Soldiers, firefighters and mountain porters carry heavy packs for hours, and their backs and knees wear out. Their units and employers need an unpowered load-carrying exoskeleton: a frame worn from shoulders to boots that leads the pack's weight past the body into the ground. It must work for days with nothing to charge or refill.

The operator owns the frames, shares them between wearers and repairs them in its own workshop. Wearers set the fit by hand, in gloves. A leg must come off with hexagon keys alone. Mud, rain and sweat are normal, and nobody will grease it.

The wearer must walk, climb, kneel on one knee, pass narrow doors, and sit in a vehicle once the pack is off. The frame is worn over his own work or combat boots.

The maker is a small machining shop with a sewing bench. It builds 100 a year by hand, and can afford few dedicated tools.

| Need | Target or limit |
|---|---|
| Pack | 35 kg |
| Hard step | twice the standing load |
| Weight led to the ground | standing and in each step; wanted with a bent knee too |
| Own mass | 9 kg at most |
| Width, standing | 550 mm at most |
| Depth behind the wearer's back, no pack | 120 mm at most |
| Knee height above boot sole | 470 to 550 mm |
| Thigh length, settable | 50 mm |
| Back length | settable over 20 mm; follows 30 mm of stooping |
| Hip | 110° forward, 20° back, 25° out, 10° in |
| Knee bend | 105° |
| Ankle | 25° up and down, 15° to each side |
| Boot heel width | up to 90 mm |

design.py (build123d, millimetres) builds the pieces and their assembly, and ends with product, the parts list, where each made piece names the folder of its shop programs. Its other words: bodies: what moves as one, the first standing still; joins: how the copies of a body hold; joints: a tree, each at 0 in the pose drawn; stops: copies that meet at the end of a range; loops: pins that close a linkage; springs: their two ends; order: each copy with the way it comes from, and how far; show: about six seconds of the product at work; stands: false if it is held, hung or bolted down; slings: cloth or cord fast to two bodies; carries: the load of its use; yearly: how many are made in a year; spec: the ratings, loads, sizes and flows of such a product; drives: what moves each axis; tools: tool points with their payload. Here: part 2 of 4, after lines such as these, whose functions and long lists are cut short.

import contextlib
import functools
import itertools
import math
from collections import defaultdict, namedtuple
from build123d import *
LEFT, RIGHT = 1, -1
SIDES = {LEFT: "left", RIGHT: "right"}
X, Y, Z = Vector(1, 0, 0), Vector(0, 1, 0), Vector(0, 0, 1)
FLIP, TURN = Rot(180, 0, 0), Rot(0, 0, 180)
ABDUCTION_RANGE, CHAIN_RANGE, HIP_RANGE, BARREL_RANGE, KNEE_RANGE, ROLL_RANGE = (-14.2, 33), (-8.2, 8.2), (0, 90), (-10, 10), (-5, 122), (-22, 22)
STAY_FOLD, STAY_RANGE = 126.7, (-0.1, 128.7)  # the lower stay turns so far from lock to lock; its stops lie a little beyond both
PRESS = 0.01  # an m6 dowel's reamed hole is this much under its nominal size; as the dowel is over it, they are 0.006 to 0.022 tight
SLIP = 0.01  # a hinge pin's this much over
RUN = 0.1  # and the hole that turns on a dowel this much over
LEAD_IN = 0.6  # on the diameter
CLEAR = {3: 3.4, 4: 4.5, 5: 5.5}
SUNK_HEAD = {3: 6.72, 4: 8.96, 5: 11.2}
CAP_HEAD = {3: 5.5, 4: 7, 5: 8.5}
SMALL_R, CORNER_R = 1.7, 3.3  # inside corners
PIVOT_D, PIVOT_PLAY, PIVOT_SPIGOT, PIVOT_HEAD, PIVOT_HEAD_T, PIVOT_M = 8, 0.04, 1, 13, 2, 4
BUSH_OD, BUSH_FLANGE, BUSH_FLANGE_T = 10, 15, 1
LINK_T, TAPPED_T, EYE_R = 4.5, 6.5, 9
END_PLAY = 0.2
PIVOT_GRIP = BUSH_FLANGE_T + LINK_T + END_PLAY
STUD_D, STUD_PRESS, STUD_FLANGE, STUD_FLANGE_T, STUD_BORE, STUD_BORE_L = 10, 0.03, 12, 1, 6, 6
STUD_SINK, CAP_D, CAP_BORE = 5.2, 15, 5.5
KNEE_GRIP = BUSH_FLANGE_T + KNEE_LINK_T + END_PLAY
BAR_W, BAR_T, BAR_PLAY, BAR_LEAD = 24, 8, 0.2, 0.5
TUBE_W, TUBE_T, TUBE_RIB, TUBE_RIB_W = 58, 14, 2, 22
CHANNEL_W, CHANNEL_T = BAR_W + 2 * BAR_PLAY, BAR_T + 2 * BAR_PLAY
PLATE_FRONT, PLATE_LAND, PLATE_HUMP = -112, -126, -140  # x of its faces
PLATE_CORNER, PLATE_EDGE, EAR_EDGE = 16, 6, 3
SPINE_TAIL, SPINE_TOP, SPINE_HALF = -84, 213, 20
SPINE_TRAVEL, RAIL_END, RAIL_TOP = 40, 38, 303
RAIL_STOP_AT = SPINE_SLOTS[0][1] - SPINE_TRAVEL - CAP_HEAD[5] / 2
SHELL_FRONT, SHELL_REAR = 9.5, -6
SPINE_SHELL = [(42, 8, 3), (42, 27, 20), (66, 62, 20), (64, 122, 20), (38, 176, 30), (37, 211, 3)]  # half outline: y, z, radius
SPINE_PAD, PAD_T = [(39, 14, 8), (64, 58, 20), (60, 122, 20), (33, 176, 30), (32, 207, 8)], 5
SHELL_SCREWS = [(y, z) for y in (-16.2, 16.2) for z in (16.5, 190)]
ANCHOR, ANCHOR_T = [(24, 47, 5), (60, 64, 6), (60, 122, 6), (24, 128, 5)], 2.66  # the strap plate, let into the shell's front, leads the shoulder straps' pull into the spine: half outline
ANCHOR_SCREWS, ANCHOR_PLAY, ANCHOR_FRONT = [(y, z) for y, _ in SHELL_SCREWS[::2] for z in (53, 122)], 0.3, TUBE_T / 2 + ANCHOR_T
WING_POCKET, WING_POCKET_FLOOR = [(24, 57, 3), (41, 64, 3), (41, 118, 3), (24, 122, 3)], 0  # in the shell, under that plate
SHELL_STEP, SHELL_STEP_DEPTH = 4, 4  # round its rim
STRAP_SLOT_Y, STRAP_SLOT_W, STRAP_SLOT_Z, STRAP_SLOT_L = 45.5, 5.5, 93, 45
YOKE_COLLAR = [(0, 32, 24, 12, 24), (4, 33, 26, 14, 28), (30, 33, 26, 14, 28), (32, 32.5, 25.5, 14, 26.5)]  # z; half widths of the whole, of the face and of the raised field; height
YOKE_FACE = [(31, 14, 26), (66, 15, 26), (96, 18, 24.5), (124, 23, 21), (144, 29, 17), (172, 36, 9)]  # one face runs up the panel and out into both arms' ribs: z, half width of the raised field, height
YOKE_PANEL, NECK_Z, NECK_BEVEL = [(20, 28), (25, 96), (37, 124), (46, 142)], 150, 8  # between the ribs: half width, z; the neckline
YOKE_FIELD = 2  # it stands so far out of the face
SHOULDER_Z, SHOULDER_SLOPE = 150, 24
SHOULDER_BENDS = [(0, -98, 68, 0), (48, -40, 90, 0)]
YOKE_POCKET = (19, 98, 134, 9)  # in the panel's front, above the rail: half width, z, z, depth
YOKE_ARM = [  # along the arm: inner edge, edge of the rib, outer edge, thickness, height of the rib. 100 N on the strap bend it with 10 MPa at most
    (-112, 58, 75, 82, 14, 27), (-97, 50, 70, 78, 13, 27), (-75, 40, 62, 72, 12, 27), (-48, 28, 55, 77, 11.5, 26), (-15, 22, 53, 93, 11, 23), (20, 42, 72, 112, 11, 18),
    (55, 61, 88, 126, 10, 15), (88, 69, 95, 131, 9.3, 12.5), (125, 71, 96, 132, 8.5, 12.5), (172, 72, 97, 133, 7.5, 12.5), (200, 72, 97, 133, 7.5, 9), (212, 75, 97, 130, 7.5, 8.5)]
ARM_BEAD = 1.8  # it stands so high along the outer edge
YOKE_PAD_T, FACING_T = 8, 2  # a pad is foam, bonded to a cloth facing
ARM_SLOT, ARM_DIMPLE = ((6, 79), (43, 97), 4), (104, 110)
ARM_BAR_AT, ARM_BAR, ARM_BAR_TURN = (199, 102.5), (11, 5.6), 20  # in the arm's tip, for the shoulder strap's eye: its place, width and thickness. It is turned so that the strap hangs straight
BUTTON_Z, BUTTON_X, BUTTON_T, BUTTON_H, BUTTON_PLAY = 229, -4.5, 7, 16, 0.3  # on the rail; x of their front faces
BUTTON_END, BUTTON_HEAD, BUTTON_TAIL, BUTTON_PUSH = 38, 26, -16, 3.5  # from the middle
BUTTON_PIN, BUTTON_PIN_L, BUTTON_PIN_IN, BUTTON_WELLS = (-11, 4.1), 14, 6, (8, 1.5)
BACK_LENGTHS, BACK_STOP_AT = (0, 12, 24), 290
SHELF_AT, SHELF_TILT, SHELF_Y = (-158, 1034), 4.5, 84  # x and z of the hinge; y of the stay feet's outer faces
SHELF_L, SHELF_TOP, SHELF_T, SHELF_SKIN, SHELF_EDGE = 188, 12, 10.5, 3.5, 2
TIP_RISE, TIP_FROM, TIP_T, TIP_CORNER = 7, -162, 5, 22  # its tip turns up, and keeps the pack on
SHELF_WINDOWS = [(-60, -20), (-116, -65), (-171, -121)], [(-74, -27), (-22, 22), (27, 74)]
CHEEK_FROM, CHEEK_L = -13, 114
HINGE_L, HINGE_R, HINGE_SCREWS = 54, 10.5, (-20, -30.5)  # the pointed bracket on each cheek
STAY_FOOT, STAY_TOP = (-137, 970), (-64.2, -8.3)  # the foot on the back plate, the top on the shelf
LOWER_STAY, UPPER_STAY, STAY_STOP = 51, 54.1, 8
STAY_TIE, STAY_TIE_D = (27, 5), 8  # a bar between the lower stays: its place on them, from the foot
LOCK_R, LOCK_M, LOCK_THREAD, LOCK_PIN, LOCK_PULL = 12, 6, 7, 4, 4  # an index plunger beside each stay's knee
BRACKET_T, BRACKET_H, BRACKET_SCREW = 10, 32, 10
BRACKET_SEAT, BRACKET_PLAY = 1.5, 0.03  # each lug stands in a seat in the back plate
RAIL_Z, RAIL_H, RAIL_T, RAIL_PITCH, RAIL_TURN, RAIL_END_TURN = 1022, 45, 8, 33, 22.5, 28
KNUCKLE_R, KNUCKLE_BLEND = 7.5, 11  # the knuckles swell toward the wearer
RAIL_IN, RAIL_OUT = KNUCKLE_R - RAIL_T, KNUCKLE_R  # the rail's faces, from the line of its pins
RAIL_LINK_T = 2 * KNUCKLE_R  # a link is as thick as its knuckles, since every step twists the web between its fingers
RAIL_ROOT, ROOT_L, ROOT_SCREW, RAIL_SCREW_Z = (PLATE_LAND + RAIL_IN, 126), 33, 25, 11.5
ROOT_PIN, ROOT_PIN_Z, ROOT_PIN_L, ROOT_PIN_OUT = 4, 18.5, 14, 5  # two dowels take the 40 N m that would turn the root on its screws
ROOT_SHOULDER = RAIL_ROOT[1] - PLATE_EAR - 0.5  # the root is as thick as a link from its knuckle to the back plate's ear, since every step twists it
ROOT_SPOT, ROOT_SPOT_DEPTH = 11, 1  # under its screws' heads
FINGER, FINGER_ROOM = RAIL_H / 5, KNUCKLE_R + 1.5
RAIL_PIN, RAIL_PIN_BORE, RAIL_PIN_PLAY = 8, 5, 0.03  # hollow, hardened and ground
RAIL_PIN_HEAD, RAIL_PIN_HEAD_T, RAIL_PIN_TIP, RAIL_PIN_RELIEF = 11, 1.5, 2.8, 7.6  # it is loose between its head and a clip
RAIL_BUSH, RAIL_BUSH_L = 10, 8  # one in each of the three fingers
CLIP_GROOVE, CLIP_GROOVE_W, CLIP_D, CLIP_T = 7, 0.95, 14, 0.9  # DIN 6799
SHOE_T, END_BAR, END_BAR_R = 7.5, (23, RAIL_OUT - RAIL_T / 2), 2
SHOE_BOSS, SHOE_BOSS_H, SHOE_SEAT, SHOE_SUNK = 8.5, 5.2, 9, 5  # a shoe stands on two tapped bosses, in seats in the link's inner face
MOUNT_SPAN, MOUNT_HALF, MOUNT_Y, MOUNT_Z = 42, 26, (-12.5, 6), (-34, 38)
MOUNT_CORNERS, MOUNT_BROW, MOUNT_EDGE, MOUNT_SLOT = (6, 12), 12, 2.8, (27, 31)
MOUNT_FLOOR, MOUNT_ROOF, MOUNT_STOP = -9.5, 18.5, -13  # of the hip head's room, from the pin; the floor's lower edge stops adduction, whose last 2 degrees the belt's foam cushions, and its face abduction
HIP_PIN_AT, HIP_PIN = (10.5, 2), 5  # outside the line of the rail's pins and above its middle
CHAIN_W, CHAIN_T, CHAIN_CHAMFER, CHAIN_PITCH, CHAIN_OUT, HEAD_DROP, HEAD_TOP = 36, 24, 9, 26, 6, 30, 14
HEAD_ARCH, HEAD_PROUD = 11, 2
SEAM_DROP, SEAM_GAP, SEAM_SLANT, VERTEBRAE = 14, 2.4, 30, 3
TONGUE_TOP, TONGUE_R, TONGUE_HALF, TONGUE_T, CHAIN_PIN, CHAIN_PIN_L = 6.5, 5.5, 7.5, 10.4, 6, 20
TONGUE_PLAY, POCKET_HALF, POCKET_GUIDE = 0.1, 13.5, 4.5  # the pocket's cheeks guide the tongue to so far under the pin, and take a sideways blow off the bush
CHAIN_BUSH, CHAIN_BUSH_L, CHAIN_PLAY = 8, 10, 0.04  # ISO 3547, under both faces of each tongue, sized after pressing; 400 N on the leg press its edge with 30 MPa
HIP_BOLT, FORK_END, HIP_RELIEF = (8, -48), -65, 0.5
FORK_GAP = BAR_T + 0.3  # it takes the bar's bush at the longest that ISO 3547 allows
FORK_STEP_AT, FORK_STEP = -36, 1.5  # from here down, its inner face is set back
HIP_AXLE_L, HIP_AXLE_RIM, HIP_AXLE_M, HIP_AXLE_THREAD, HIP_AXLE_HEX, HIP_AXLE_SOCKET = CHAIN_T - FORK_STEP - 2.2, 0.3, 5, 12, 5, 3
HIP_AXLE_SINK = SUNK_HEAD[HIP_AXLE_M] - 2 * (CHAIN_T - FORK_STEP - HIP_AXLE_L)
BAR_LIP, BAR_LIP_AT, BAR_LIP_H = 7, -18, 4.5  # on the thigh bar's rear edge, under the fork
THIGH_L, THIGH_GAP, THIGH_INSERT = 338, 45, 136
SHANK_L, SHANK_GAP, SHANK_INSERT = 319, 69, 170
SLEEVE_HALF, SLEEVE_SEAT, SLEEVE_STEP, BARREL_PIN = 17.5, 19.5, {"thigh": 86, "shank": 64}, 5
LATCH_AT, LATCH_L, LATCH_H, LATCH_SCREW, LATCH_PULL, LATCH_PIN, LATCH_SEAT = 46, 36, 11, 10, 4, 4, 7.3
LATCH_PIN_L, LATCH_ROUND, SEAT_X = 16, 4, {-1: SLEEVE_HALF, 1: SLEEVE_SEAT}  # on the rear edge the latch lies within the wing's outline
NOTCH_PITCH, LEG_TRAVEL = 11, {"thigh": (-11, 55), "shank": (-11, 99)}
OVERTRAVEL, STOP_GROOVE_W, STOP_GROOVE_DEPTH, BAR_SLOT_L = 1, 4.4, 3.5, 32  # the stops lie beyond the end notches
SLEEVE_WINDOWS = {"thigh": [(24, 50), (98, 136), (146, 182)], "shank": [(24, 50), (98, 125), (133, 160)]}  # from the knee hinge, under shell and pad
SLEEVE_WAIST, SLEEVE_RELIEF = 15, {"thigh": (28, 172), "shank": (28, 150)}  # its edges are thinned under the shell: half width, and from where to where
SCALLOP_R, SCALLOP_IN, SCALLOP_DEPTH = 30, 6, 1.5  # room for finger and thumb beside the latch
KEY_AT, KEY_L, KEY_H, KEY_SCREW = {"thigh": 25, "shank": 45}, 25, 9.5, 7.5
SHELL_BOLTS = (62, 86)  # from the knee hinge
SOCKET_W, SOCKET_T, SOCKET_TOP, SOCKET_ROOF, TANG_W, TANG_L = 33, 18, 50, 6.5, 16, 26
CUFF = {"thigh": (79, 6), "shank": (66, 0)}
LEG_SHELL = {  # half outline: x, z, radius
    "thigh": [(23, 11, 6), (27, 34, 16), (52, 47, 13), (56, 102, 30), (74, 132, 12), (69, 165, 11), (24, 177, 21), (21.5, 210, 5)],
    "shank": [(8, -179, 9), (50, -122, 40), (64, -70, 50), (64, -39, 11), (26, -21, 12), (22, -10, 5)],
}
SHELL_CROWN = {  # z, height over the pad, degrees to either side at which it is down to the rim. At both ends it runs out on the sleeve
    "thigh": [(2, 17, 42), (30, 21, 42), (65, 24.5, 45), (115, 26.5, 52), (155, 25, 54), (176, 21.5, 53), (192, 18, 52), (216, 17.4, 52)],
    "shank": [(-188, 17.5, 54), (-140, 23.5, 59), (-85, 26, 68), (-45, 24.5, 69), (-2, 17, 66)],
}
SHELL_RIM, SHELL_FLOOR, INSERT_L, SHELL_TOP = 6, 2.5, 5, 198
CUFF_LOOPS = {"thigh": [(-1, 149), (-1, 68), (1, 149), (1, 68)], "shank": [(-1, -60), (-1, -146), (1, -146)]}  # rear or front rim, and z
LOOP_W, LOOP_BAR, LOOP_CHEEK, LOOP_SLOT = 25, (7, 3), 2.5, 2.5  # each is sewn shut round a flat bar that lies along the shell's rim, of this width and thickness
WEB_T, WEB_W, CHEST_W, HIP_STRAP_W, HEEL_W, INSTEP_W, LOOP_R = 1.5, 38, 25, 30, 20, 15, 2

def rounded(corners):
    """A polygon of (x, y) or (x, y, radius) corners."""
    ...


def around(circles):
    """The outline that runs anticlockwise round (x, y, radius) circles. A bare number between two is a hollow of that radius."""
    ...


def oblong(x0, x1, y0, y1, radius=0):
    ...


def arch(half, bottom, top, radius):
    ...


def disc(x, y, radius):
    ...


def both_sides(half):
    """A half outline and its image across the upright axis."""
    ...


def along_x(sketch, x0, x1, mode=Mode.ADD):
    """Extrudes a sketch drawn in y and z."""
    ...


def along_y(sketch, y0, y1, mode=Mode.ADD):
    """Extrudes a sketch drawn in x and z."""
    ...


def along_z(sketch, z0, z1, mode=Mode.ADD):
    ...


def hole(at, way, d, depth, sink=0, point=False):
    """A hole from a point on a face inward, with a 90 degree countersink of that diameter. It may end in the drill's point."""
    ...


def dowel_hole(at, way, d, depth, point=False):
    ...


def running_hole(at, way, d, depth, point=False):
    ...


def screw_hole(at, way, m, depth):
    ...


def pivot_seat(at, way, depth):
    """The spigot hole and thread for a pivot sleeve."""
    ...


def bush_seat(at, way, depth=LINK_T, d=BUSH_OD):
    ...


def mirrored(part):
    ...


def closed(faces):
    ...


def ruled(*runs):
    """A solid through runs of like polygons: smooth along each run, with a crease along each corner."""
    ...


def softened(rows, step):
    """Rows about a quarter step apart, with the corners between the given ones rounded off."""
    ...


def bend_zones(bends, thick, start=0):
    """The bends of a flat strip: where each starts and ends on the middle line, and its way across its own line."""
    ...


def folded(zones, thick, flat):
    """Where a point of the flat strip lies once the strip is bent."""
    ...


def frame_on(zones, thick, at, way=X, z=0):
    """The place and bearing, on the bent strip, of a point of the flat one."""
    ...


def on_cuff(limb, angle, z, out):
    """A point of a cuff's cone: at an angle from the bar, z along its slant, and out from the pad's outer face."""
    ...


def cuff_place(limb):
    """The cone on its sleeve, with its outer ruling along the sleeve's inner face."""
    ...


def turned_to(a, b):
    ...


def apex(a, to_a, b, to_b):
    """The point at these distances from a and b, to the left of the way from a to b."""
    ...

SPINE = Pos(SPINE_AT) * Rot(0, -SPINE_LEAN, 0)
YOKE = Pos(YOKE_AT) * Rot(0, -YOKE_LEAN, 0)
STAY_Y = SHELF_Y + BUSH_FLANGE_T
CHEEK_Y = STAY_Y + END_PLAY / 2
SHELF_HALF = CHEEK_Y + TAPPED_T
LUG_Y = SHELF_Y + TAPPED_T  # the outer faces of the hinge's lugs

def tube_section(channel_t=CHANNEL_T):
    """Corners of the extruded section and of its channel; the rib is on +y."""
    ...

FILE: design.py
def strap_slot(side):
    return oblong(side * STRAP_SLOT_Y, side * (STRAP_SLOT_Y + STRAP_SLOT_W), STRAP_SLOT_Z - STRAP_SLOT_L / 2, STRAP_SLOT_Z + STRAP_SLOT_L / 2, 1)


def make_strap_plate():
    with BuildPart() as plate:
        with BuildSketch():
            add(rounded(both_sides(ANCHOR)))
            add([strap_slot(side) for side in SIDES], mode=Mode.SUBTRACT)
            with Locations(ANCHOR_SCREWS):
                Circle(CLEAR[4] / 2, mode=Mode.SUBTRACT)
        extrude(amount=ANCHOR_T, dir=Z)
    return plate.part


def make_spine_shell():
    with BuildSketch() as recess:
        add(rounded(both_sides(ANCHOR)))
        offset(amount=ANCHOR_PLAY)
    with BuildPart() as shell:
        along_x(rounded(both_sides(SPINE_SHELL)), SHELL_REAR + SHELL_STEP_DEPTH, SHELL_FRONT)
        chamfer(shell.faces().sort_by(Axis.X)[0].edges(), 1.5)
        along_x(rounded(both_sides([(y - SHELL_STEP, min(max(z, 10), SPINE_TOP - 4), r) for y, z, r in SPINE_SHELL])), SHELL_REAR, SHELL_FRONT)
        chamfer(shell.faces().sort_by(Axis.X)[0].edges(), 2)
        for side in SIDES:  # a sunk field on each wing, and the slot for the shoulder strap
            along_x(rounded([(side * y, z, r) for y, z, r in [(25, 24, 2), (33, 30, 10), (52, 64, 16), (50, 120, 16), (25, 172, 1)]]), SHELL_REAR, SHELL_REAR + 3, Mode.SUBTRACT)
            along_x(strap_slot(side), SHELL_REAR, SHELL_FRONT, Mode.SUBTRACT)
            along_x(rounded([(side * y, z, r) for y, z, r in WING_POCKET]), WING_POCKET_FLOOR, SHELL_FRONT, Mode.SUBTRACT)
        along_x(recess.sketch, TUBE_T / 2 - ANCHOR_PLAY, SHELL_FRONT, Mode.SUBTRACT)
        along_x(rounded(both_sides([(TUBE_W / 2 + 1, 6), (SPINE_HALF + 0.4, 14), (SPINE_HALF + 0.4, SPINE_TOP)])), SHELL_REAR, TUBE_T / 2, Mode.SUBTRACT)
        for y, z in SHELL_SCREWS:
            hole((SHELL_FRONT, y, z), -X, CLEAR[4], SHELL_FRONT)
    return shell.part


def make_spine_pad():
    with BuildPart() as pad:
        along_z(rounded(both_sides(SPINE_PAD)), 0, PAD_T)
    return pad.part


def make_spine_rail():
    with BuildPart() as rail:
        along_x(oblong(-BAR_W / 2, BAR_W / 2, RAIL_END, RAIL_TOP), -BAR_T / 2, BAR_T / 2)
        for z in (RAIL_STOP_AT, BACK_STOP_AT):
            hole((-BAR_T / 2, 0, z), X, 5, BAR_T)
        for longer, side in itertools.product(BACK_LENGTHS, SIDES):
            y, z, half = side * BUTTON_PIN[0], BUTTON_Z + longer + side * BUTTON_PIN[1], (LATCH_PIN + RUN) / 2
            along_x(oblong(y + side * LATCH_PIN / 2, 2 * y, z - half, z + half, half), -BAR_T, BAR_T, Mode.SUBTRACT)
    return rail.part


def make_yoke_button():
    """x runs across the yoke from its middle, and z = 0 faces the rail. The other button is this one turned about z."""
    (x, y), half = BUTTON_PIN, BUTTON_H / 2
    with BuildPart() as button:
        along_z(rounded([(BUTTON_END, -half, 2.5), (BUTTON_END, half, 2.5), (BUTTON_TAIL, half, 1), (BUTTON_TAIL, 0.2, 1), (BUTTON_HEAD, 0.2, SMALL_R), (BUTTON_HEAD, -half, 1)]), -BUTTON_T, 0)
        chamfer([edge for face in button.faces().filter_by(Axis.Z) for edge in face.edges()], BAR_LEAD)
        dowel_hole((x, y, 0), -Z, LATCH_PIN, BUTTON_T)
        for at, depth in zip(((BUTTON_HEAD, -y), (BUTTON_TAIL, y)), BUTTON_WELLS):
            hole((*at, -BUTTON_T / 2), X, BUTTON_SPRING["outer"] + 0.3, depth)
    return button.part


BUTTON_SPRING = dict(wire=0.5, outer=4, active_coils=14, free_length=22.5, fitted_length=BUTTON_HEAD + BUTTON_TAIL + sum(BUTTON_WELLS))


def coil(sizes):
    with BuildPart() as spring:
        Cylinder(sizes["outer"] / 2, sizes["fitted_length"], align=(Align.CENTER, Align.CENTER, Align.MIN))
        Hole(sizes["outer"] / 2 - sizes["wire"])
    return spring.part


def make_button_spring():
    return coil(BUTTON_SPRING)


def shoulder_place(side):
    """The flat of a shoulder arm on the yoke: x along the arm, z toward the back, at the pad's inner face."""
    slope = math.radians(SHOULDER_SLOPE)
    return Location(Plane((YOKE_PAD_T, 0, SHOULDER_Z), x_dir=(0, side * math.sin(slope), math.cos(slope)), z_dir=-X))


SHOULDER_ZONES = bend_zones(SHOULDER_BENDS, YOKE_PAD_T)


def on_arm(side, at, z):
    """A place on the yoke, along and across a shoulder arm and z out from the pad's inner face."""
    return shoulder_place(side) * frame_on(SHOULDER_ZONES, YOKE_PAD_T, (at[0], side * at[1]), X, z)


def arm_bar(side):
    return on_arm(side, ARM_BAR_AT, YOKE_PAD_T + WEB_T + ARM_BAR[1] / 2) * Rot(0, 0, side * ARM_BAR_TURN)


def strap_bar(width, thick, span):
    """A bar along y with round edges, for webbing to turn round."""
    return extrude(Plane.XZ * oblong(-width / 2, width / 2, -thick / 2, thick / 2, thick / 2), span / 2, both=True, mode=Mode.PRIVATE)


def make_yoke():
    def arm_section(x, inner, crest, outer, thick, rib):
        wing = outer - crest
        slope, rim, bead = min(5, 0.3 * wing), min(14, 0.5 * wing), thick + ARM_BEAD * min(1, wing / 30)
        corners = [(inner, 0), (outer, 0), (outer, bead - 4), (outer - 0.25 * rim, bead), (outer - 0.65 * rim, bead), (outer - rim, thick), (crest + slope, thick), (crest, rib), (inner + 6, rib), (inner, thick - 3)]
        return [folded(SHOULDER_ZONES, YOKE_PAD_T, (x, y, YOKE_PAD_T + z)) for y, z in corners]

    def behind_face(z, field, height):
        return [Vector(x, y, z) for y, x in both_sides([(130, -50), (130, YOKE_FIELD - height), (field + YOKE_FIELD, YOKE_FIELD - height), (field, -height)])]

    def panel_section(z, half, face, field, height):
        return [Vector(x, y, z) for y, x in both_sides([(half, -0.3), (half, -0.6 * height), (face, YOKE_FIELD - height), (field + YOKE_FIELD, YOKE_FIELD - height), (field, -height)])]

    (a, b, width), span = ARM_SLOT, WEB_W + 1
    with BuildPart() as arm:
        add(shoulder_place(LEFT) * ruled([arm_section(*row) for row in softened(YOKE_ARM, 45)]))
        start, end = (on_arm(LEFT, at, 2 * YOKE_PAD_T).position for at in (a, b))
        outward = (start + end - on_arm(LEFT, a, 0).position - on_arm(LEFT, b, 0).position).normalized()
        face = Plane(start, x_dir=end - start, z_dir=(end - start).cross(outward.cross(end - start)))
        extrude(face * oblong(0, (end - start).length, -width / 2, width / 2, width / 2), 16, both=True, mode=Mode.SUBTRACT)
        extrude(on_arm(LEFT, ARM_DIMPLE, YOKE_PAD_T + 6) * disc(0, 0, 2), 6, mode=Mode.SUBTRACT)
        extrude(arm_bar(LEFT) * oblong(-ARM_BAR[0] / 2 - 4, 30, -span / 2, span / 2, 1), 12, both=True, mode=Mode.SUBTRACT)
        add(arm_bar(LEFT) * strap_bar(*ARM_BAR, span + 6))
    on_rail = YOKE.inverse() * SPINE
    across_rail = lambda sketch, x0, x1: extrude(on_rail * (Plane.YZ.offset(x0) * sketch), x1 - x0, dir=heading(on_rail, X), mode=Mode.SUBTRACT)
    with BuildPart() as yoke:
        along_x(rounded(both_sides([*YOKE_PANEL, (YOKE_PANEL[-1][0], NECK_Z)])), -30, -0.3)
        along_y(rounded([(0, 0), (0, NECK_Z, 2), (-NECK_BEVEL, NECK_Z, 4), (-30, NECK_Z + NECK_BEVEL - 30), (-30, 0)]), -60, 60, Mode.INTERSECT)
        add([arm.part, mirrored(arm.part)])
        add(ruled([behind_face(*row) for row in YOKE_FACE]), mode=Mode.SUBTRACT)
        along_z(oblong(-40, -12, -60, 60), 0, YOKE_COLLAR[-1][0] - 0.5, Mode.SUBTRACT)
        collar = [panel_section(*row) for row in YOKE_COLLAR]
        add(ruled(*zip(collar, collar[1:])))
        across_rail(oblong(-45, 45, SPINE_TOP - 10, SPINE_TOP), -20, 20)
        across_rail(oblong(-CHANNEL_W / 2, CHANNEL_W / 2, SPINE_TOP, RAIL_TOP + 1), -CHANNEL_T / 2, CHANNEL_T / 2)
        wide, low, high, depth = YOKE_POCKET
        along_x(oblong(-wide, wide, low, high, 8), -depth, 0, Mode.SUBTRACT)
        across_rail(oblong(-50, 50, BUTTON_Z - BUTTON_H / 2 - BUTTON_PLAY, BUTTON_Z + BUTTON_H / 2 + BUTTON_PLAY), BUTTON_X - BUTTON_T - BUTTON_PLAY, -CHANNEL_T / 2)
        for side in SIDES:  # the buttons' pins are pressed in through these slots, whose outer ends stop them
            y, z, half = side * BUTTON_PIN[0], BUTTON_Z + side * BUTTON_PIN[1], LATCH_PIN / 2 + BUTTON_PLAY
            across_rail(oblong(y + side * half, y - side * (BUTTON_PUSH + LATCH_PIN / 2 + RUN * 2), z - half, z + half, 1), BUTTON_X, 20)
        head = CAP_HEAD[5] / 2  # a screw's head in this slot keeps the yoke on its rail
        across_rail(oblong(-head - BUTTON_PLAY, head + BUTTON_PLAY, BACK_STOP_AT - BACK_LENGTHS[-1] - OVERTRAVEL - head, BACK_STOP_AT + head, 3), 0, 20)
    return yoke.part


# ---------------------------------------------------------------- shelf

def bracket(reach, nose):
    """A lug on the back plate; its pivot is the origin, and its seat lies at x = reach."""
    with BuildPart() as lug:
        along_y(nose, -BRACKET_T, 0)
        pivot_seat((0, 0, 0), -Y, BRACKET_T)
        for z in (-BRACKET_SCREW, BRACKET_SCREW):
            hole((reach, -BRACKET_T / 2, z), -X, 4, 12.5)
    return lug.part


def lug_base(reach):
    half = BRACKET_H / 2
    return [(reach - 2, -half, 0), (reach, -half, 0), (reach, half, 0), (reach - 2, half, 0)]


def make_shelf_bracket():
    reach, half = PLATE_LAND + BRACKET_SEAT - SHELF_AT[0], BRACKET_H / 2
    return bracket(reach, around([*lug_base(reach), (reach - 12.5, half - 4.5, 4), 20, (0, 0, 7.5), 20, (reach - 12.5, 4.5 - half, 4)]))


def make_stay_foot():
    reach, half = PLATE_LAND + BRACKET_SEAT - STAY_FOOT[0], BRACKET_H / 2
    return bracket(reach, around([*lug_base(reach), (1, half - 6.5, 6), (0, 0, 8), (1, 6.5 - half, 6)]))


def make_shelf_deck():
    """One piece with its two cheeks."""
    under, skin, tip, notch = SHELF_TOP - SHELF_T, SHELF_TOP - SHELF_SKIN, SHELF_TOP + TIP_RISE, LUG_Y - BRACKET_T - 1
    cheek = around([(CHEEK_FROM, skin, 0), (-CHEEK_L, skin, 0), (-CHEEK_L, under, 0), 70, (*STAY_TOP, EYE_R + 1.5), 150, (CHEEK_FROM - 14, -8, 8), (CHEEK_FROM, -3, 0)])
    with BuildPart() as deck:
        along_y(rounded([(30, under), (30, SHELF_TOP), (TIP_FROM, SHELF_TOP, 160), (-SHELF_L - 6, tip + 1.5), (-SHELF_L - 6, tip + 2 - TIP_T), (TIP_FROM + 14, under, 120)]), -SHELF_HALF - 5, SHELF_HALF + 5)
        half = [(20, SHELF_HALF), (-CHEEK_L - 18, SHELF_HALF, 200), (-SHELF_L, SHELF_HALF - 6, TIP_CORNER)]
        along_z(rounded([*half, *((c[0], -c[1], *c[2:]) for c in reversed(half))]), under, 2 * tip, Mode.INTERSECT)
        tops = deck.faces().filter_by(lambda face: face.normal_at().Z > 0.5)
        fillet([edge for face in tops for edge in face.edges() if edge.center().X < 10 and (abs(edge.center().Y) > 40 or edge.center().X < 1 - SHELF_L)], SHELF_EDGE)
        along_y(oblong(8, 40, under, tip), -2 * SHELF_HALF, 2 * SHELF_HALF, Mode.SUBTRACT)
        along_y(oblong(CHEEK_FROM, 20, under, skin), -SHELF_HALF, SHELF_HALF, Mode.SUBTRACT)
        for (x0, x1), (y0, y1) in itertools.product(*SHELF_WINDOWS):
            along_z(oblong(x0, x1, y0, y1, 6.5), under, tip, Mode.SUBTRACT)
        for side in SIDES:
            along_z(oblong(CHEEK_FROM, 30, side * notch, side * 2 * notch, CORNER_R), under, tip, Mode.SUBTRACT)
            along_z(oblong(-CHEEK_L, CHEEK_FROM - 3, side * (CHEEK_Y - 8), side * CHEEK_Y, CORNER_R), under, skin, Mode.SUBTRACT)
            along_y(cheek, *sorted((side * CHEEK_Y, side * SHELF_HALF)))
            along_z(oblong(-124, -84, side * 77, side * 84, 3), SHELF_TOP, SHELF_TOP + 4)  # keeps the pack's strap from sliding off
            hole((STAY_TOP[0], side * SHELF_HALF, STAY_TOP[1]), Y * -side, BUSH_OD, TAPPED_T)
            hole((STAY_TOP[0], side * SHELF_HALF, STAY_TOP[1]), Y * -side, PIVOT_HEAD + 1, TAPPED_T - LINK_T)
            for x in HINGE_SCREWS:
                hole((x, side * SHELF_HALF, 0), Y * -side, 4, TAPPED_T)
    return deck.part


def make_hinge_bracket():
    with BuildPart() as hinge:
        along_y(around([(0, 0, HINGE_R), (-HINGE_L, 0, 2)]), 0, LINK_T)
        chamfer(hinge.faces().sort_by(Axis.Y)[-1].edges(), 0.8)
        bush_seat((0, 0, 0), Y)
        for x in HINGE_SCREWS:
            screw_hole((x, LINK_T, 0), -Y, 4, LINK_T)
    return hinge.part


def make_upper_stay():
    """From the stay's knee, at the origin, to the shelf."""
    waist = UPPER_STAY / 2
    with BuildPart() as stay:
        along_y(around([(0, 0, 7), (UPPER_STAY, 0, EYE_R - 0.5)]), -TAPPED_T, 0)
        along_y(oblong(waist - 7, waist + 12, -3, 3, 3), -TAPPED_T, 0, Mode.SUBTRACT)
        hole((LOCK_R, -TAPPED_T, 0), Y, LOCK_M, TAPPED_T)
        for x in (0, UPPER_STAY):
            pivot_seat((x, 0, 0), -Y, TAPPED_T)
    return stay.part


SHELF = Pos(SHELF_AT[0], 0, SHELF_AT[1]) * Rot(0, SHELF_TILT, 0)
STAY_HEAD = tuple((SHELF * Pos(STAY_TOP[0], 0, STAY_TOP[1])).position)[::2]
STAY_KNEE = apex(STAY_HEAD, UPPER_STAY, STAY_FOOT, LOWER_STAY)  # just above the line of thrust, so that the pack's weight presses it on its stop


def stay_kink(fold):
    """The angle from the lower stay to the upper one, once the lower has turned down so far."""
    lower = turned_to(STAY_FOOT, STAY_KNEE) + fold
    knee = tuple(Vector(STAY_FOOT) + (X * LOWER_STAY).rotate(Axis.Z, lower))[:2]
    return turned_to(knee, apex(knee, UPPER_STAY, SHELF_AT, math.dist(SHELF_AT, STAY_HEAD))) - lower


STAY_PIN = X * LOWER_STAY + Vector(STAY_STOP, 7 + (EYE_R - 7.5) * STAY_STOP / UPPER_STAY + LATCH_PIN / 2).rotate(Axis.Z, stay_kink(STAY_RANGE[0]))  # under the upper stay's edge


def make_lower_stay():
    """The lock pin rides on its head, and drops into one hole with the shelf open and into another with it folded."""
    with BuildPart() as stay:
        along_y(around([(0, 0, EYE_R - 0.5), 70, (LOWER_STAY, 0, LOCK_R + 4), (STAY_PIN.X, STAY_PIN.Y, 4.5), 500]), 0, LINK_T)  # hollow toward the back plate, which it nearly meets when folded
        along_y(rounded([(9, -5, SMALL_R), (28, -5, SMALL_R), (9, 6, SMALL_R)]), 0, LINK_T, Mode.SUBTRACT)
        hole((STAY_TIE[0], 0, STAY_TIE[1]), Y, CLEAR[4], LINK_T)
        locks = [X * LOWER_STAY + (X * LOCK_R).rotate(Axis.Z, stay_kink(fold)) for fold in (0, STAY_FOLD)]
        for y, way in ((0, Y), (LINK_T, -Y)):
            for x in (0, LOWER_STAY):
                bush_seat((x, y, 0), way)
            for at in locks:
                running_hole((at.X, y, at.Y), way, LOCK_PIN, LINK_T)
            dowel_hole((STAY_PIN.X, y, STAY_PIN.Y), way, LATCH_PIN, LINK_T)
    return stay.part


def make_stay_tie():
    """Takes both stays' knees through the line of thrust together."""
    with BuildPart() as tie:
        along_y(disc(0, 0, STAY_TIE_D / 2), -STAY_Y, STAY_Y)
        for side in SIDES:
            hole((0, side * STAY_Y, 0), Y * -side, 4, 9, point=True)
    return tie.part


# ---------------------------------------------------------------- waist rail

def knuckle_end(x, way):
    """A link's end in plan, for around(): round toward the wearer, with a nose outside that stops the hinge when it is straight."""
    return [(x - way * KNUCKLE_BLEND, RAIL_IN, 0), (x, 0, KNUCKLE_R), (x + way * FINGER_ROOM, RAIL_OUT - 2, 0), (x + way * FINGER_ROOM, RAIL_OUT, 0)][::way]


def fingers(x, way, count):
    """Cuts a knuckle at x, whose link lies on the other side of way, into three fingers that are bushed or two that carry the pin."""
    middles = (-FINGER, FINGER) if count == 3 else (-2 * FINGER, 0, 2 * FINGER)
    root, tip = x - way * FINGER_ROOM, x + way * FINGER_ROOM
    for z in middles:
        low, high = z - FINGER / 2 - 0.1 - 4 * (z < -FINGER), z + FINGER / 2 + 0.1 + 4 * (z > FINGER)
        gap = [(root, low, SMALL_R), (tip, low, SMALL_R), (tip, low - 3), (tip + way, low - 3), (tip + way, high + 3), (tip, high + 3), (tip, high, SMALL_R), (root, high, SMALL_R)]
        along_y(rounded(gap), -KNUCKLE_R, KNUCKLE_R, Mode.SUBTRACT)
    face, bore = (RAIL_H / 2, RAIL_BUSH) if count == 3 else (1.5 * FINGER - 0.1, RAIL_PIN + SLIP)
    for up in (-1, 1):
        hole((x, 0, up * face), Z * -up, bore, face, bore + LEAD_IN)


def make_rail_root():
    with BuildPart() as root:
        along_z(around([(-ROOT_L, RAIL_OUT, 0), (-ROOT_L, -KNUCKLE_R, 0), *knuckle_end(0, 1)[1:]]), -RAIL_H / 2, RAIL_H / 2)
        along_z(oblong(-2 * ROOT_L, -ROOT_SHOULDER, -RAIL_LINK_T, RAIL_IN, EAR_EDGE), -RAIL_H / 2, RAIL_H / 2, Mode.SUBTRACT)
        fingers(0, 1, 3)
        for z in (-RAIL_SCREW_Z, RAIL_SCREW_Z):
            hole((-ROOT_SCREW, RAIL_OUT, z), -Y, CLEAR[5], RAIL_T)
            hole((-ROOT_SCREW, RAIL_OUT, z), -Y, ROOT_SPOT, ROOT_SPOT_DEPTH)
        for z in (-ROOT_PIN_Z, ROOT_PIN_Z):
            running_hole((-ROOT_SCREW, RAIL_IN, z), Y, ROOT_PIN, ROOT_PIN_OUT + 0.5, point=True)
    return root.part


def make_rail_link():
    with BuildPart() as link:
        along_z(around([*knuckle_end(0, -1)[:-1], *knuckle_end(RAIL_PITCH, 1)[1:]]), -RAIL_H / 2, RAIL_H / 2)  # flat from knuckle to knuckle inside
        fingers(0, -1, 2)
        fingers(RAIL_PITCH, 1, 3)
        for z in (-RAIL_SCREW_Z, RAIL_SCREW_Z):
            hole((RAIL_PITCH / 2, RAIL_OUT, z), -Y, CLEAR[5], RAIL_LINK_T)
            hole((RAIL_PITCH / 2, RAIL_OUT, z), -Y, 12, 2.5)
            hole((RAIL_PITCH / 2, -KNUCKLE_R, z), Y, SHOE_SEAT, SHOE_SUNK)
        hole((RAIL_PITCH / 2, RAIL_OUT, 0), -Y, 5, RAIL_T, point=True)  # blind, so that the web's inner face stays whole
    return link.part

def make_rail_pin():
    """Its head lies on z = 0; a relief under it lets the grinding wheel run out."""
    shank, neck, relief, head, bore = (size / 2 for size in (RAIL_PIN - RAIL_PIN_PLAY, CLIP_GROOVE, RAIL_PIN_RELIEF, RAIL_PIN_HEAD, RAIL_PIN_BORE))
    groove, top = -RAIL_H - END_PLAY, RAIL_PIN_HEAD_T
    under, end, lead = groove - CLIP_GROOVE_W, groove - RAIL_PIN_TIP, LEAD_IN / 2
    with BuildPart() as pin:
        with BuildSketch(Plane.XZ):
            Polygon((bore, end + lead), (bore + lead, end), (shank - 0.6, end), (shank, end + 0.6), (shank, under), (neck, under), (neck, groove), (shank, groove), (shank, -CLIP_GROOVE_W), (relief, -CLIP_GROOVE_W), (relief, 0),
                    (head, 0), (head, top - 0.4), (head - 0.4, top), (bore + lead, top), (bore, top - lead), align=None)
        revolve(axis=Axis.Z)
    return pin.part


def make_rail_shoe():
    """Lets the rail glide on the padded belt."""
    with BuildPart() as shoe:
        along_y(oblong(KNUCKLE_BLEND - RAIL_PITCH / 2 + 0.5, RAIL_PITCH / 2 - KNUCKLE_BLEND - 0.5, -RAIL_H / 2 + 3, RAIL_H / 2 - 3, 4), -SHOE_T, -SHOE_BOSS_H)
        chamfer(shoe.faces().sort_by(Axis.Y)[0].edges(), 1.5)
        for z in (-RAIL_SCREW_Z, RAIL_SCREW_Z):
            along_y(disc(0, z, SHOE_BOSS / 2), -SHOE_BOSS_H, 0)
            hole((0, 0, z), -Y, 5, SHOE_T)
    return shoe.part


def make_rail_end():
    half, (x, y) = WEB_W / 2 + 0.5, END_BAR
    with BuildPart() as end:
        along_z(around([*knuckle_end(0, -1), (x + END_BAR_R, RAIL_IN, 0), (x + END_BAR_R, RAIL_OUT, 0)]), -RAIL_H / 2, RAIL_H / 2)
        for side in SIDES:  # thinned to a bar for the waist strap
            along_z(oblong(KNUCKLE_BLEND + 1, x + 5, y + side * END_BAR_R, y + side * RAIL_T), -RAIL_H / 2, RAIL_H / 2, Mode.SUBTRACT)
        fillet(end.edges().filter_by(Axis.Z).group_by(Axis.X)[-1], 1.5)
        along_y(oblong(x - END_BAR_R - 5, x - END_BAR_R, -half, half, SMALL_R), -RAIL_T, RAIL_T, Mode.SUBTRACT)
        fingers(0, -1, 3)
    return end.part


def make_hip_mount():
    """The origin is midway between its two hinge pins; the hip's abduction pin lies outside and above it."""
    (out, up), (y0, y1), (z0, z1), half = HIP_PIN_AT, MOUNT_Y, MOUNT_Z, CHAIN_W / 2 + 0.2
    with BuildPart() as mount:
        along_y(rounded(both_sides([(MOUNT_HALF, up + z0, MOUNT_CORNERS[0]), (MOUNT_HALF, up + z1, MOUNT_CORNERS[1])])), out + y0, out + y1)
        fillet(mount.faces().sort_by(Axis.Y)[-1].edges(), MOUNT_EDGE)
        along_x(rounded([(out + y0, up + z0), (out + y1 + 1, up + z0), (out + y1 + 1, up + z1 - MOUNT_BROW - 3, 25), (out + y1 - 7, up + z1 + 1, 4), (out + y0, up + z1 + 1)]), -MOUNT_HALF, MOUNT_HALF, Mode.INTERSECT)
        along_z(around([*knuckle_end(-MOUNT_SPAN, -1), *knuckle_end(MOUNT_SPAN, 1)]), -RAIL_H / 2, RAIL_H / 2)
        for way in (-1, 1):
            fingers(way * MOUNT_SPAN, way, 2)
        along_y(arch(half, up + z0 - 10, up + MOUNT_ROOF, HEAD_ARCH), out + MOUNT_FLOOR, out + y1, Mode.SUBTRACT)
        along_y(oblong(-half, half, up + z0 - 10, up + MOUNT_STOP, SMALL_R), out + y0, out + y1, Mode.SUBTRACT)
        along_y(oblong(-HIP_STRAP_W / 2, HIP_STRAP_W / 2, *(up + z for z in MOUNT_SLOT), 2), out + y0, out + y1, Mode.SUBTRACT)
        for way in (-1, 1):  # room for the countersink at each end of the pin's hole
            along_y(oblong(way * MOUNT_HALF, way * (MOUNT_HALF + 4), up - 4.5, up + 4.5, SMALL_R), RAIL_OUT - 1, RAIL_OUT, Mode.SUBTRACT)
        dowel_hole((MOUNT_HALF, out, up), -X, HIP_PIN, 2 * MOUNT_HALF)
    return mount.part


# ---------------------------------------------------------------- hip

def chain_section(y=0):
    half, thick = CHAIN_W / 2, CHAIN_T / 2
    return rounded(both_sides([(half, y - thick, 2), (half, y + thick - CHAIN_CHAMFER, 2), (half - CHAIN_CHAMFER, y + thick, 2)]))


def seam(y, z, way):
    """Cuts away what lies above (way = 1) or below a slanted seam through y, z."""
    rise = CHAIN_T * math.tan(math.radians(SEAM_SLANT))
    along_x(rounded([(y - CHAIN_T, z - rise), (y + CHAIN_T, z + rise), (y + CHAIN_T, z + way * 40), (y - CHAIN_T, z + way * 40)]), -CHAIN_W, CHAIN_W, Mode.SUBTRACT)


def chain_tongue(body):
    """The slanted top of a vertebra, and the tongue that hangs it on the pin at the origin."""
    seam(0, -SEAM_DROP, 1)
    along_y(rounded(both_sides([(TONGUE_HALF, -SEAM_DROP - 4), (TONGUE_HALF, TONGUE_TOP, TONGUE_R)])), -TONGUE_T / 2, TONGUE_T / 2)
    slope = max(body.faces().filter_by(lambda face: face.inner_wires()), key=lambda face: face.center().Z)
    fillet(slope.inner_wires()[0].edges(), CORNER_R)
    for side in SIDES:
        along_x(rounded([(side * TONGUE_T / 2, TONGUE_TOP - 1), (side * TONGUE_T / 2, TONGUE_TOP), (side * (TONGUE_T / 2 - 0.4), TONGUE_TOP)]), -TONGUE_HALF, TONGUE_HALF, Mode.SUBTRACT)
    bush_seat((0, -TONGUE_T / 2, 0), Y, TONGUE_T, CHAIN_BUSH - PRESS)


def chain_socket(y, z):
    """The slanted bottom, and the pocket for the next tongue, whose pin lies at y, z."""
    seam(y, z - SEAM_DROP + SEAM_GAP, -1)
    half = (TONGUE_T + TONGUE_PLAY) / 2
    along_z(oblong(-POCKET_HALF, POCKET_HALF, y - half, y + half, CORNER_R), z - 30, z + TONGUE_TOP + 0.5, Mode.SUBTRACT)
    along_z(oblong(-POCKET_HALF, POCKET_HALF, y - half - 2, y + half + 3, CORNER_R), z - 30, z - POCKET_GUIDE, Mode.SUBTRACT)
    dowel_hole((0, y - CHAIN_T / 2, z), Y, CHAIN_PIN, CHAIN_PIN_L + 1, point=True)


def make_hip_head():
    """The slope behind its arched top lies flat on the mount's floor at full abduction."""
    inner, outer, half, low = CHAIN_OUT - CHAIN_T / 2, CHAIN_OUT + CHAIN_T / 2 + HEAD_PROUD, CHAIN_W / 2, -HEAD_DROP - 30
    sin, cos = math.sin(math.radians(ABDUCTION_RANGE[1])), math.cos(math.radians(ABDUCTION_RANGE[1]))
    with BuildPart() as head:
        along_y(arch(half, low, HEAD_TOP, HEAD_ARCH), inner, outer - CHAIN_CHAMFER)
        loft([Plane.XZ.offset(CHAIN_CHAMFER - inset - outer) * arch(half - inset, low, HEAD_TOP - inset, HEAD_ARCH - inset) for inset in (0, CHAIN_CHAMFER)], ruled=True)
        along_z(oblong(-half, half, inner, outer + 5, 2), low, HEAD_TOP, Mode.INTERSECT)
        along_x(rounded([(inner, (inner * cos - MOUNT_FLOOR) / sin), ((HEAD_TOP * sin + MOUNT_FLOOR) / cos, HEAD_TOP), (inner, HEAD_TOP)]), -CHAIN_W, CHAIN_W, Mode.SUBTRACT)
        chain_socket(CHAIN_OUT, -HEAD_DROP)
        running_hole((half, 0, 0), -X, HIP_PIN, CHAIN_W)
        hole((0, inner, -12.5), Y, 13, 15, point=True)  # a lightening hole
    return head.part


def make_vertebra():
    with BuildPart() as vertebra:
        along_z(chain_section(), -CHAIN_PITCH - 20, 0)
        chain_tongue(vertebra)
        chain_socket(0, -CHAIN_PITCH)
    return vertebra.part


def make_hip_fork_left():
    (x, z), half, thick = HIP_BOLT, CHAIN_W / 2, CHAIN_T / 2
    with BuildPart() as fork:
        along_z(chain_section(), FORK_END, 0)
        along_z(rounded([(half, -thick, 2), (half, thick, 2), (4 - half, thick, 2), (-half, thick - 5, 2), (-half, -thick, 2)]), FORK_END, FORK_STEP_AT)
        along_z(oblong(-half, half, -thick, FORK_STEP - thick), FORK_END, FORK_STEP_AT, Mode.SUBTRACT)
        chain_tongue(fork)
        along_z(oblong(-15.4, half + 10, -FORK_GAP / 2, FORK_GAP / 2, CORNER_R), FORK_END, z + EYE_R, Mode.SUBTRACT)  # its roof is the bar's stop at both ends of the swing
        hole((x, -thick, z), Y, PIVOT_D, CHAIN_T)
        for y, way in ((thick, -Y), (FORK_STEP - thick, Y)):
            hole((x, y, z), way, PIVOT_D, 2, SUNK_HEAD[HIP_AXLE_M])
    return fork.part


def make_hip_fork_right():
    return mirrored(make_hip_fork_left())


def make_hip_axle():
    """Its sunk head lies at z = 0 and takes a key. The screw in its far end seats on it, and so leaves the fork its width."""
    shank, head, end = (PIVOT_D - PIVOT_PLAY) / 2, SUNK_HEAD[HIP_AXLE_M] / 2, -HIP_AXLE_L
    with BuildPart() as axle:
        with BuildSketch(Plane.XZ):
            Polygon((0, end), (shank - 0.3, end), (shank, end + 0.3), (shank, shank - head), (head - HIP_AXLE_RIM, -HIP_AXLE_RIM), (head - HIP_AXLE_RIM, 0), (0, 0), align=None)
        revolve(axis=Axis.Z)
        hole((0, 0, end), Z, HIP_AXLE_M, HIP_AXLE_THREAD, HIP_AXLE_SINK, point=True)
        hole((0, 0, 0), -Z, HIP_AXLE_HEX - 0.2, HIP_AXLE_SOCKET + 1, point=True)
        with BuildSketch():
            RegularPolygon(HIP_AXLE_HEX / 2 + 0.03, 6, major_radius=False)
        extrude(amount=-HIP_AXLE_SOCKET, mode=Mode.SUBTRACT)
    return axle.part


def make_pivot_sleeve():
    """Stands in a seat in the tapped piece, whose face is at z = 0."""
    shank, top = (PIVOT_D - PIVOT_PLAY) / 2, PIVOT_GRIP + PIVOT_HEAD_T
    bore, sink, head = CLEAR[PIVOT_M] / 2, SUNK_HEAD[PIVOT_M] / 2, PIVOT_HEAD / 2
    with BuildPart() as sleeve:
        with BuildSketch(Plane.XZ):
            Polygon((bore, -PIVOT_SPIGOT), (shank - 0.3, -PIVOT_SPIGOT), (shank, 0.3 - PIVOT_SPIGOT), (shank, PIVOT_GRIP), (head, PIVOT_GRIP), (head, top - 0.6), (head - 0.6, top), (sink, top), (bore, top - sink + bore), align=None)
        revolve(axis=Axis.Z)
    return sleeve.part


def make_knee_sleeve():
    """It leaves its plate at z = 0. Its journal passes the seat freely, and leads the land in."""
    journal, land, flange, under = (STUD_D - PIVOT_PLAY) / 2, (STUD_D + STUD_PRESS) / 2, STUD_FLANGE / 2, STUD_FLANGE_T - TAPPED_T
    with BuildPart() as sleeve:
        with BuildSketch(Plane.XZ):
            Polygon((0, -TAPPED_T), (flange, -TAPPED_T), (flange, under), (land, under), (land, -0.3), (journal, 0), (journal, KNEE_GRIP - 0.4), (journal - 0.4, KNEE_GRIP), (0, KNEE_GRIP), align=None)
        revolve(axis=Axis.Z)
        hole((0, 0, KNEE_GRIP), -Z, PIVOT_M, KNEE_GRIP + TAPPED_T, STUD_SINK)
        hole((0, 0, -TAPPED_T), Z, STUD_BORE, STUD_BORE_L, point=True)
    return sleeve.part


def make_pivot_cap():
    with BuildPart() as cap:
        Cylinder(CAP_D / 2, PIVOT_HEAD_T, align=(Align.CENTER, Align.CENTER, Align.MIN))
        chamfer(cap.faces().sort_by(Axis.Z)[-1].edges(), 0.6)
        hole((0, 0, PIVOT_HEAD_T), -Z, CAP_BORE, PIVOT_HEAD_T, SUNK_HEAD[PIVOT_M])
    return cap.part


# ---------------------------------------------------------------- thigh and shank

def flat_bar(outline):
    """Both faces are chamfered all round, to lead it into its sleeve, fork or socket."""
    with BuildPart() as bar:
        along_y(outline, -BAR_T / 2, BAR_T / 2)
        chamfer([edge for face in bar.faces().filter_by(Axis.Y) for edge in face.edges()], BAR_LEAD)
    return bar.part


def slide_range(limb):
    short, long = LEG_TRAVEL[limb]
    return short - OVERTRAVEL, long + OVERTRAVEL


def bar_stops(limb, mouth, way, length):
    """The row of latch holes in a bar's rear edge."""
    (short, long), half = slide_range(limb), STOP_GROOVE_W / 2
    for depth in range(LATCH_AT - 5 * NOTCH_PITCH, LATCH_AT + long, NOTCH_PITCH):
        running_hole((-BAR_W / 2, 0, mouth + way * depth), X, LATCH_PIN, 4.3, point=True)
    ends = [mouth + way * depth for depth in (KEY_AT[limb] + short - LATCH_PIN / 2, KEY_AT[limb] + long + LATCH_PIN / 2)]
    along_x(oblong(-half, half, *ends, SMALL_R), BAR_W / 2 - STOP_GROOVE_DEPTH, BAR_W, Mode.SUBTRACT)
    for depth in range(length - 8, BAR_SLOT_L + 12, -BAR_SLOT_L - 6):
        along_y(oblong(-5, 5, mouth + way * (depth - BAR_SLOT_L), mouth + way * depth, 5), -BAR_T, BAR_T, Mode.SUBTRACT)


def make_thigh_bar():
    """The origin is level with the hip bolt, on the bar's centre line. Its nose runs clear of the fork, which a flat meets at each end of the swing."""
    x, half, end, corner, free = HIP_BOLT[0], BAR_W / 2, -THIGH_GAP - THIGH_INSERT, CHAIN_W / 2 - HIP_BOLT[0], EYE_R - HIP_RELIEF
    nose = [(half, -26, 6), (x + 15, -16, 1.5), (x + EYE_R, -corner - 3), (x + EYE_R, -6), (x + free, -3), (x + free, free, free), (0, free), (-3, EYE_R)]
    lip = [(-half, BAR_LIP_AT, SMALL_R), (-half - BAR_LIP, BAR_LIP_AT, 1), (-half - BAR_LIP, BAR_LIP_AT - BAR_LIP_H, 1), (-half, BAR_LIP_AT - BAR_LIP_H - 2, 5)]
    with BuildPart() as bar:
        add(flat_bar(rounded([(-half, end, 3), (half, end, 3), *nose, (3 - half, EYE_R, 1), (-half, 0, 10), *lip])))
        bush_seat((x, -BAR_T / 2, 0), Y, BAR_T)
        bar_stops("thigh", -THIGH_GAP, -1, THIGH_INSERT)
    return bar.part


TANG_PINS = (SOCKET_TOP - 7, SOCKET_TOP - TANG_L + 7)


def make_shank_bar():
    """The origin is the ankle's roll pin. The tang stands on the socket's floor; two pins keep it in."""
    end = SHANK_GAP + SHANK_INSERT
    with BuildPart() as bar:
        add(flat_bar(rounded(both_sides([(TANG_W / 2, SOCKET_TOP - TANG_L, 1.5), (TANG_W / 2, SOCKET_TOP, SMALL_R), (BAR_W / 2, SOCKET_TOP), (BAR_W / 2, end, 3)]))))
        bar_stops("shank", SHANK_GAP, 1, SHANK_INSERT)
        for z in TANG_PINS:
            running_hole((0, -BAR_T / 2, z), Y, LATCH_PIN, BAR_T)
    return bar.part


SLEEVE_L = {"thigh": THIGH_L - THIGH_GAP, "shank": SHANK_L - SHANK_GAP}
SLEEVE_WAY = {"thigh": 1, "shank": -1}  # from the knee hinge toward the mouth
FRONT_WINGS = {"thigh": [(0, 9), (41, 62)], "shank": [(0, 29)]}  # from the mouth
REAR_WING = 27
WING_EYES = {"thigh": [(-22, 17), (22, 50)], "shank": []}  # x, and depth from the mouth


def sleeve(limb):
    """The origin is the pin of the barrel hinge at the knee."""
    way, length, (outside, channel), lug = SLEEVE_WAY[limb], SLEEVE_L[limb], tube_section(), TUBE_T / 2
    level = lambda depth: way * (length - depth)
    with BuildPart() as tube:
        along_z(rounded(outside), -way * lug, level(0))
        along_z(rounded(channel), -way * lug, level(0), Mode.SUBTRACT)
        for edge, wings in ((-1, [(0, REAR_WING)]), (1, FRONT_WINGS[limb])):
            for (_, start), (end, _) in zip(wings, wings[1:]):
                along_y(oblong(edge * SLEEVE_SEAT, edge * TUBE_W, level(start), level(end)), -TUBE_T, TUBE_T, Mode.SUBTRACT)
            last, step = wings[-1][1], [(SLEEVE_SEAT, SLEEVE_STEP[limb]), (SLEEVE_HALF, SLEEVE_STEP[limb] + 6)] * (edge > 0)
            flank = [(TUBE_W, last - 4), (TUBE_W / 2, last - 4), (TUBE_W / 2 - 4, last), (SEAT_X[edge], last), *step, (SLEEVE_HALF, length + 20), (TUBE_W, length + 20)]
            along_y(rounded([(edge * c[0], level(c[1]), *c[2:]) for c in flank]), -TUBE_T, TUBE_T, Mode.SUBTRACT)
            along_y(oblong(edge * SLEEVE_WAIST, edge * TUBE_W, *(way * z for z in SLEEVE_RELIEF[limb]), 6.5), -TUBE_T, TUBE_T, Mode.SUBTRACT)
        along_y(oblong(-CHANNEL_W / 2, CHANNEL_W / 2, -way * 20, way * (lug + 0.5), 2.5), -TUBE_T, TUBE_T, Mode.SUBTRACT)
        along_x(rounded([(-lug, -way * lug, lug), (lug + TUBE_RIB, -way * lug, lug + TUBE_RIB), (lug + TUBE_RIB, level(0)), (-lug, level(0))]), -TUBE_W, TUBE_W, Mode.INTERSECT)
        dowel_hole((-SLEEVE_HALF, 0, 0), X, BARREL_PIN, 2 * SLEEVE_HALF)
        windows = SLEEVE_WINDOWS[limb]
        for start, end in windows:
            along_y(oblong(-9, 9, way * start, way * end, 6.5), -TUBE_T, TUBE_T, Mode.SUBTRACT)
        along_y(oblong(-9, 9, way * windows[0][0], way * windows[1][1], 6.5), -lug, 0, Mode.SUBTRACT)  # way in for the shell's screws
        for z in SHELL_BOLTS:  # their heads lie flush, and the bar passes over them
            screw_hole((0, CHANNEL_T / 2, way * z), Y, 4, TUBE_T)
        scallop = disc(SCALLOP_IN - SLEEVE_SEAT - SCALLOP_R, level(LATCH_AT), SCALLOP_R) & oblong(-TUBE_W, 0, level(REAR_WING), level(length))
        for face in SIDES:
            along_y(scallop, face * (lug - SCALLOP_DEPTH), face * TUBE_T, Mode.SUBTRACT)
        for x, depth in WING_EYES[limb]:
            hole((x, -lug, level(depth)), Y, 2.5, TUBE_T)
        for edge, at, spacing in ((-1, LATCH_AT, LATCH_SCREW), (1, KEY_AT[limb], KEY_SCREW)):
            running_hole((edge * SEAT_X[edge], 0, level(at)), X * -edge, LATCH_PIN, 10)
            for depth in (at - spacing, at + spacing):
                hole((edge * SEAT_X[edge], 0, level(depth)), X * -edge, 3, 10)
    return tube.part


@functools.cache
def make_thigh_sleeve_left():
    return sleeve("thigh")


def make_thigh_sleeve_right():
    return mirrored(make_thigh_sleeve_left())


@functools.cache
def make_shank_sleeve_left():
    return sleeve("shank")


def make_shank_sleeve_right():
    return mirrored(make_shank_sleeve_left())


LATCH_FLOOR, SHOULDER_L, SHOULDER_THREAD = 1.2, 8, 5


def make_latch():
    """Pinched and pulled, it draws its pin out of the bar. It rides on two shoulder screws with springs."""
    with BuildPart() as latch:
        along_z(oblong(-LATCH_L / 2, LATCH_L / 2, -TUBE_T / 2 + 0.5, TUBE_T / 2 - 0.5, 3), 0, LATCH_H)
        along_y(rounded(both_sides([(LATCH_L / 2, 0), (LATCH_L / 2, LATCH_H, LATCH_ROUND)])), -TUBE_T, TUBE_T, Mode.INTERSECT)
        along_x(rounded(both_sides([(TUBE_T / 2, 0), (TUBE_T / 2, LATCH_H - 2.5), (TUBE_T / 2 - 2.5, LATCH_H)])), -LATCH_L, LATCH_L, Mode.INTERSECT)
        dowel_hole((0, 0, 0), Z, LATCH_PIN, LATCH_SEAT)  # the pin is pressed home on its floor
        for x in (-LATCH_SCREW, LATCH_SCREW):
            hole((x, 0, LATCH_H), -Z, 4 + RUN, LATCH_H)
            hole((x, 0, LATCH_H), -Z, 5.8, LATCH_H - LATCH_FLOOR)
            hole((x, 0, LATCH_H), -Z, 7.3, LATCH_H - SHOULDER_L + LATCH_PULL)
    return latch.part


LATCH_SPRING = dict(wire=0.4, outer=5.5, active_coils=3, free_length=9.3, fitted_length=SHOULDER_L - LATCH_FLOOR)


def make_latch_spring():
    return coil(LATCH_SPRING)


def make_stop_key():
    """Carries the pin that ends the bar's travel."""
    with BuildPart() as key:
        along_z(oblong(-KEY_L / 2, KEY_L / 2, -6, 6, 3), 0, KEY_H)
        chamfer(key.faces().sort_by(Axis.Z)[-1].edges(), 0.8)
        dowel_hole((0, 0, 0), Z, LATCH_PIN, KEY_H)
        for x in (-KEY_SCREW, KEY_SCREW):
            screw_hole((x, 0, KEY_H), -Z, 3, KEY_H)
    return key.part


@functools.cache
def crown(limb):
    """The body that swells over the sleeve and falls away to the shell's rim."""
    (radius, slant), sections = CUFF[limb], []
    for z, height, span in SHELL_CROWN[limb]:
        r = radius + z * math.tan(math.radians(slant))
        end = (Y * (r + SHELL_RIM)).rotate(Axis.Z, -span) - Y * (r + TUBE_T / 2)
        arc = Edge.make_three_point_arc((-end.X, end.Y, z), (0, height - TUBE_T / 2, z), (end.X, end.Y, z))
        sections.append(Wire([arc, *Wire.make_polygon([arc @ 1, (end.X, -70, z), (-end.X, -70, z), arc @ 0], close=False).edges()]))
    return Solid.make_loft(sections)


def on_crown(limb, at):
    """The point of the crown at x and z, and the way out from the cuff there."""
    spot, _ = crown(limb).faces().sort_by(Axis.Y)[-1].find_intersection_points(Axis((at.X, 50, at.Y), -Y))[0]
    radius, slant = CUFF[limb]
    return spot, Vector(spot.X, spot.Y + TUBE_T / 2 + radius + spot.Z * math.tan(math.radians(slant))).normalized()


def draped(limb, corners, edge):
    """A body with this outline on the crown, whose walls stand square on the cuff and have this edge."""
    pieces = rounded(corners).outer_wire().order_edges()
    flat = [(piece @ (k / 3), piece % (k / 3)) for piece in pieces for k in range(3)]
    turn, rings = math.copysign(1, sum(a.cross(b).Z for (a, _), (b, _) in zip(flat, flat[1:] + flat[:1]))), [[] for _ in edge]
    for at, way in flat:
        (spot, up), (ahead, _) = on_crown(limb, at), on_crown(limb, at + way * 0.2)
        for ring, (inset, height) in zip(rings, edge):
            ring.append(spot + (ahead - spot).cross(up).normalized() * turn * inset + up * height)
    rings = [[Vector(p.X, -90, p.Z) for p in rings[0]], *rings, [Vector(p.X, 40, p.Z) for p in rings[-1]]]
    rims = [[Edge.make_spline((ring + ring)[k:k + 4], parameters=[0, 1, 2, 3]) for k in range(0, len(ring), 3)] for ring in rings]
    walls = [Face.make_surface_from_curves(a, b) for low, high in itertools.pairwise(rims) for a, b in zip(low, high)]
    return closed(walls + [Face(Wire(rims[0])), Face(Wire(rims[-1]))])


@functools.cache
def loop_bars(limb):
    """The places of the bars along the shell's rim: x points away from it, and z out from the cuff."""
    width, thick = LOOP_BAR
    rim, bars = rounded(both_sides(LEG_SHELL[limb])).outer_wire(), []
    for side, z in CUFF_LOOPS[limb]:
        ends = []
        for level in (z - LOOP_W / 3, z + LOOP_W / 3):
            corner = min((rim @ (k / 600) for k in range(600)), key=lambda p: abs(p.Y - level) + 100 * (p.X * side < 0))
            at = (cuff_place(limb).inverse() * Pos(on_crown(limb, corner)[0])).position
            ends.append((math.degrees(math.atan2(at.X, at.Y)), level))
        (a, low), (b, high) = ends
        along = on_cuff(limb, b, high, 0) - on_cuff(limb, a, low, 0)
        clear = (width / 2 + LOOP_SLOT + 1) * along.length / (high - low)
        angle = (a + b) / 2 + side * math.degrees(clear / on_cuff(limb, 0, z, 0).Y)
        seat, up = on_cuff(limb, angle, z, 0), on_cuff(limb, angle, z, 1) - on_cuff(limb, angle, z, 0)
        bars.append(cuff_place(limb) * Location(Plane(seat, x_dir=up.cross(along) * side, z_dir=up)) * Pos(0, 0, WEB_T + thick / 2))
    return bars


def lying_cone(radius, slant, ruling, out):
    """A cone with a ruling along z at this y, grown by out."""
    sin, cos = math.sin(math.radians(slant)), math.cos(math.radians(slant))
    low, high = ((radius + z * sin + out * cos, z * cos - out * sin) for z in (-THIGH_L, THIGH_L))
    return Pos(0, ruling) * Rot(slant, 0, 0) * Pos(0, -radius) * TURN * Solid.revolve(Plane.YZ * rounded([(0, low[1]), low, high, (0, high[1])]), 360, Axis.Z)
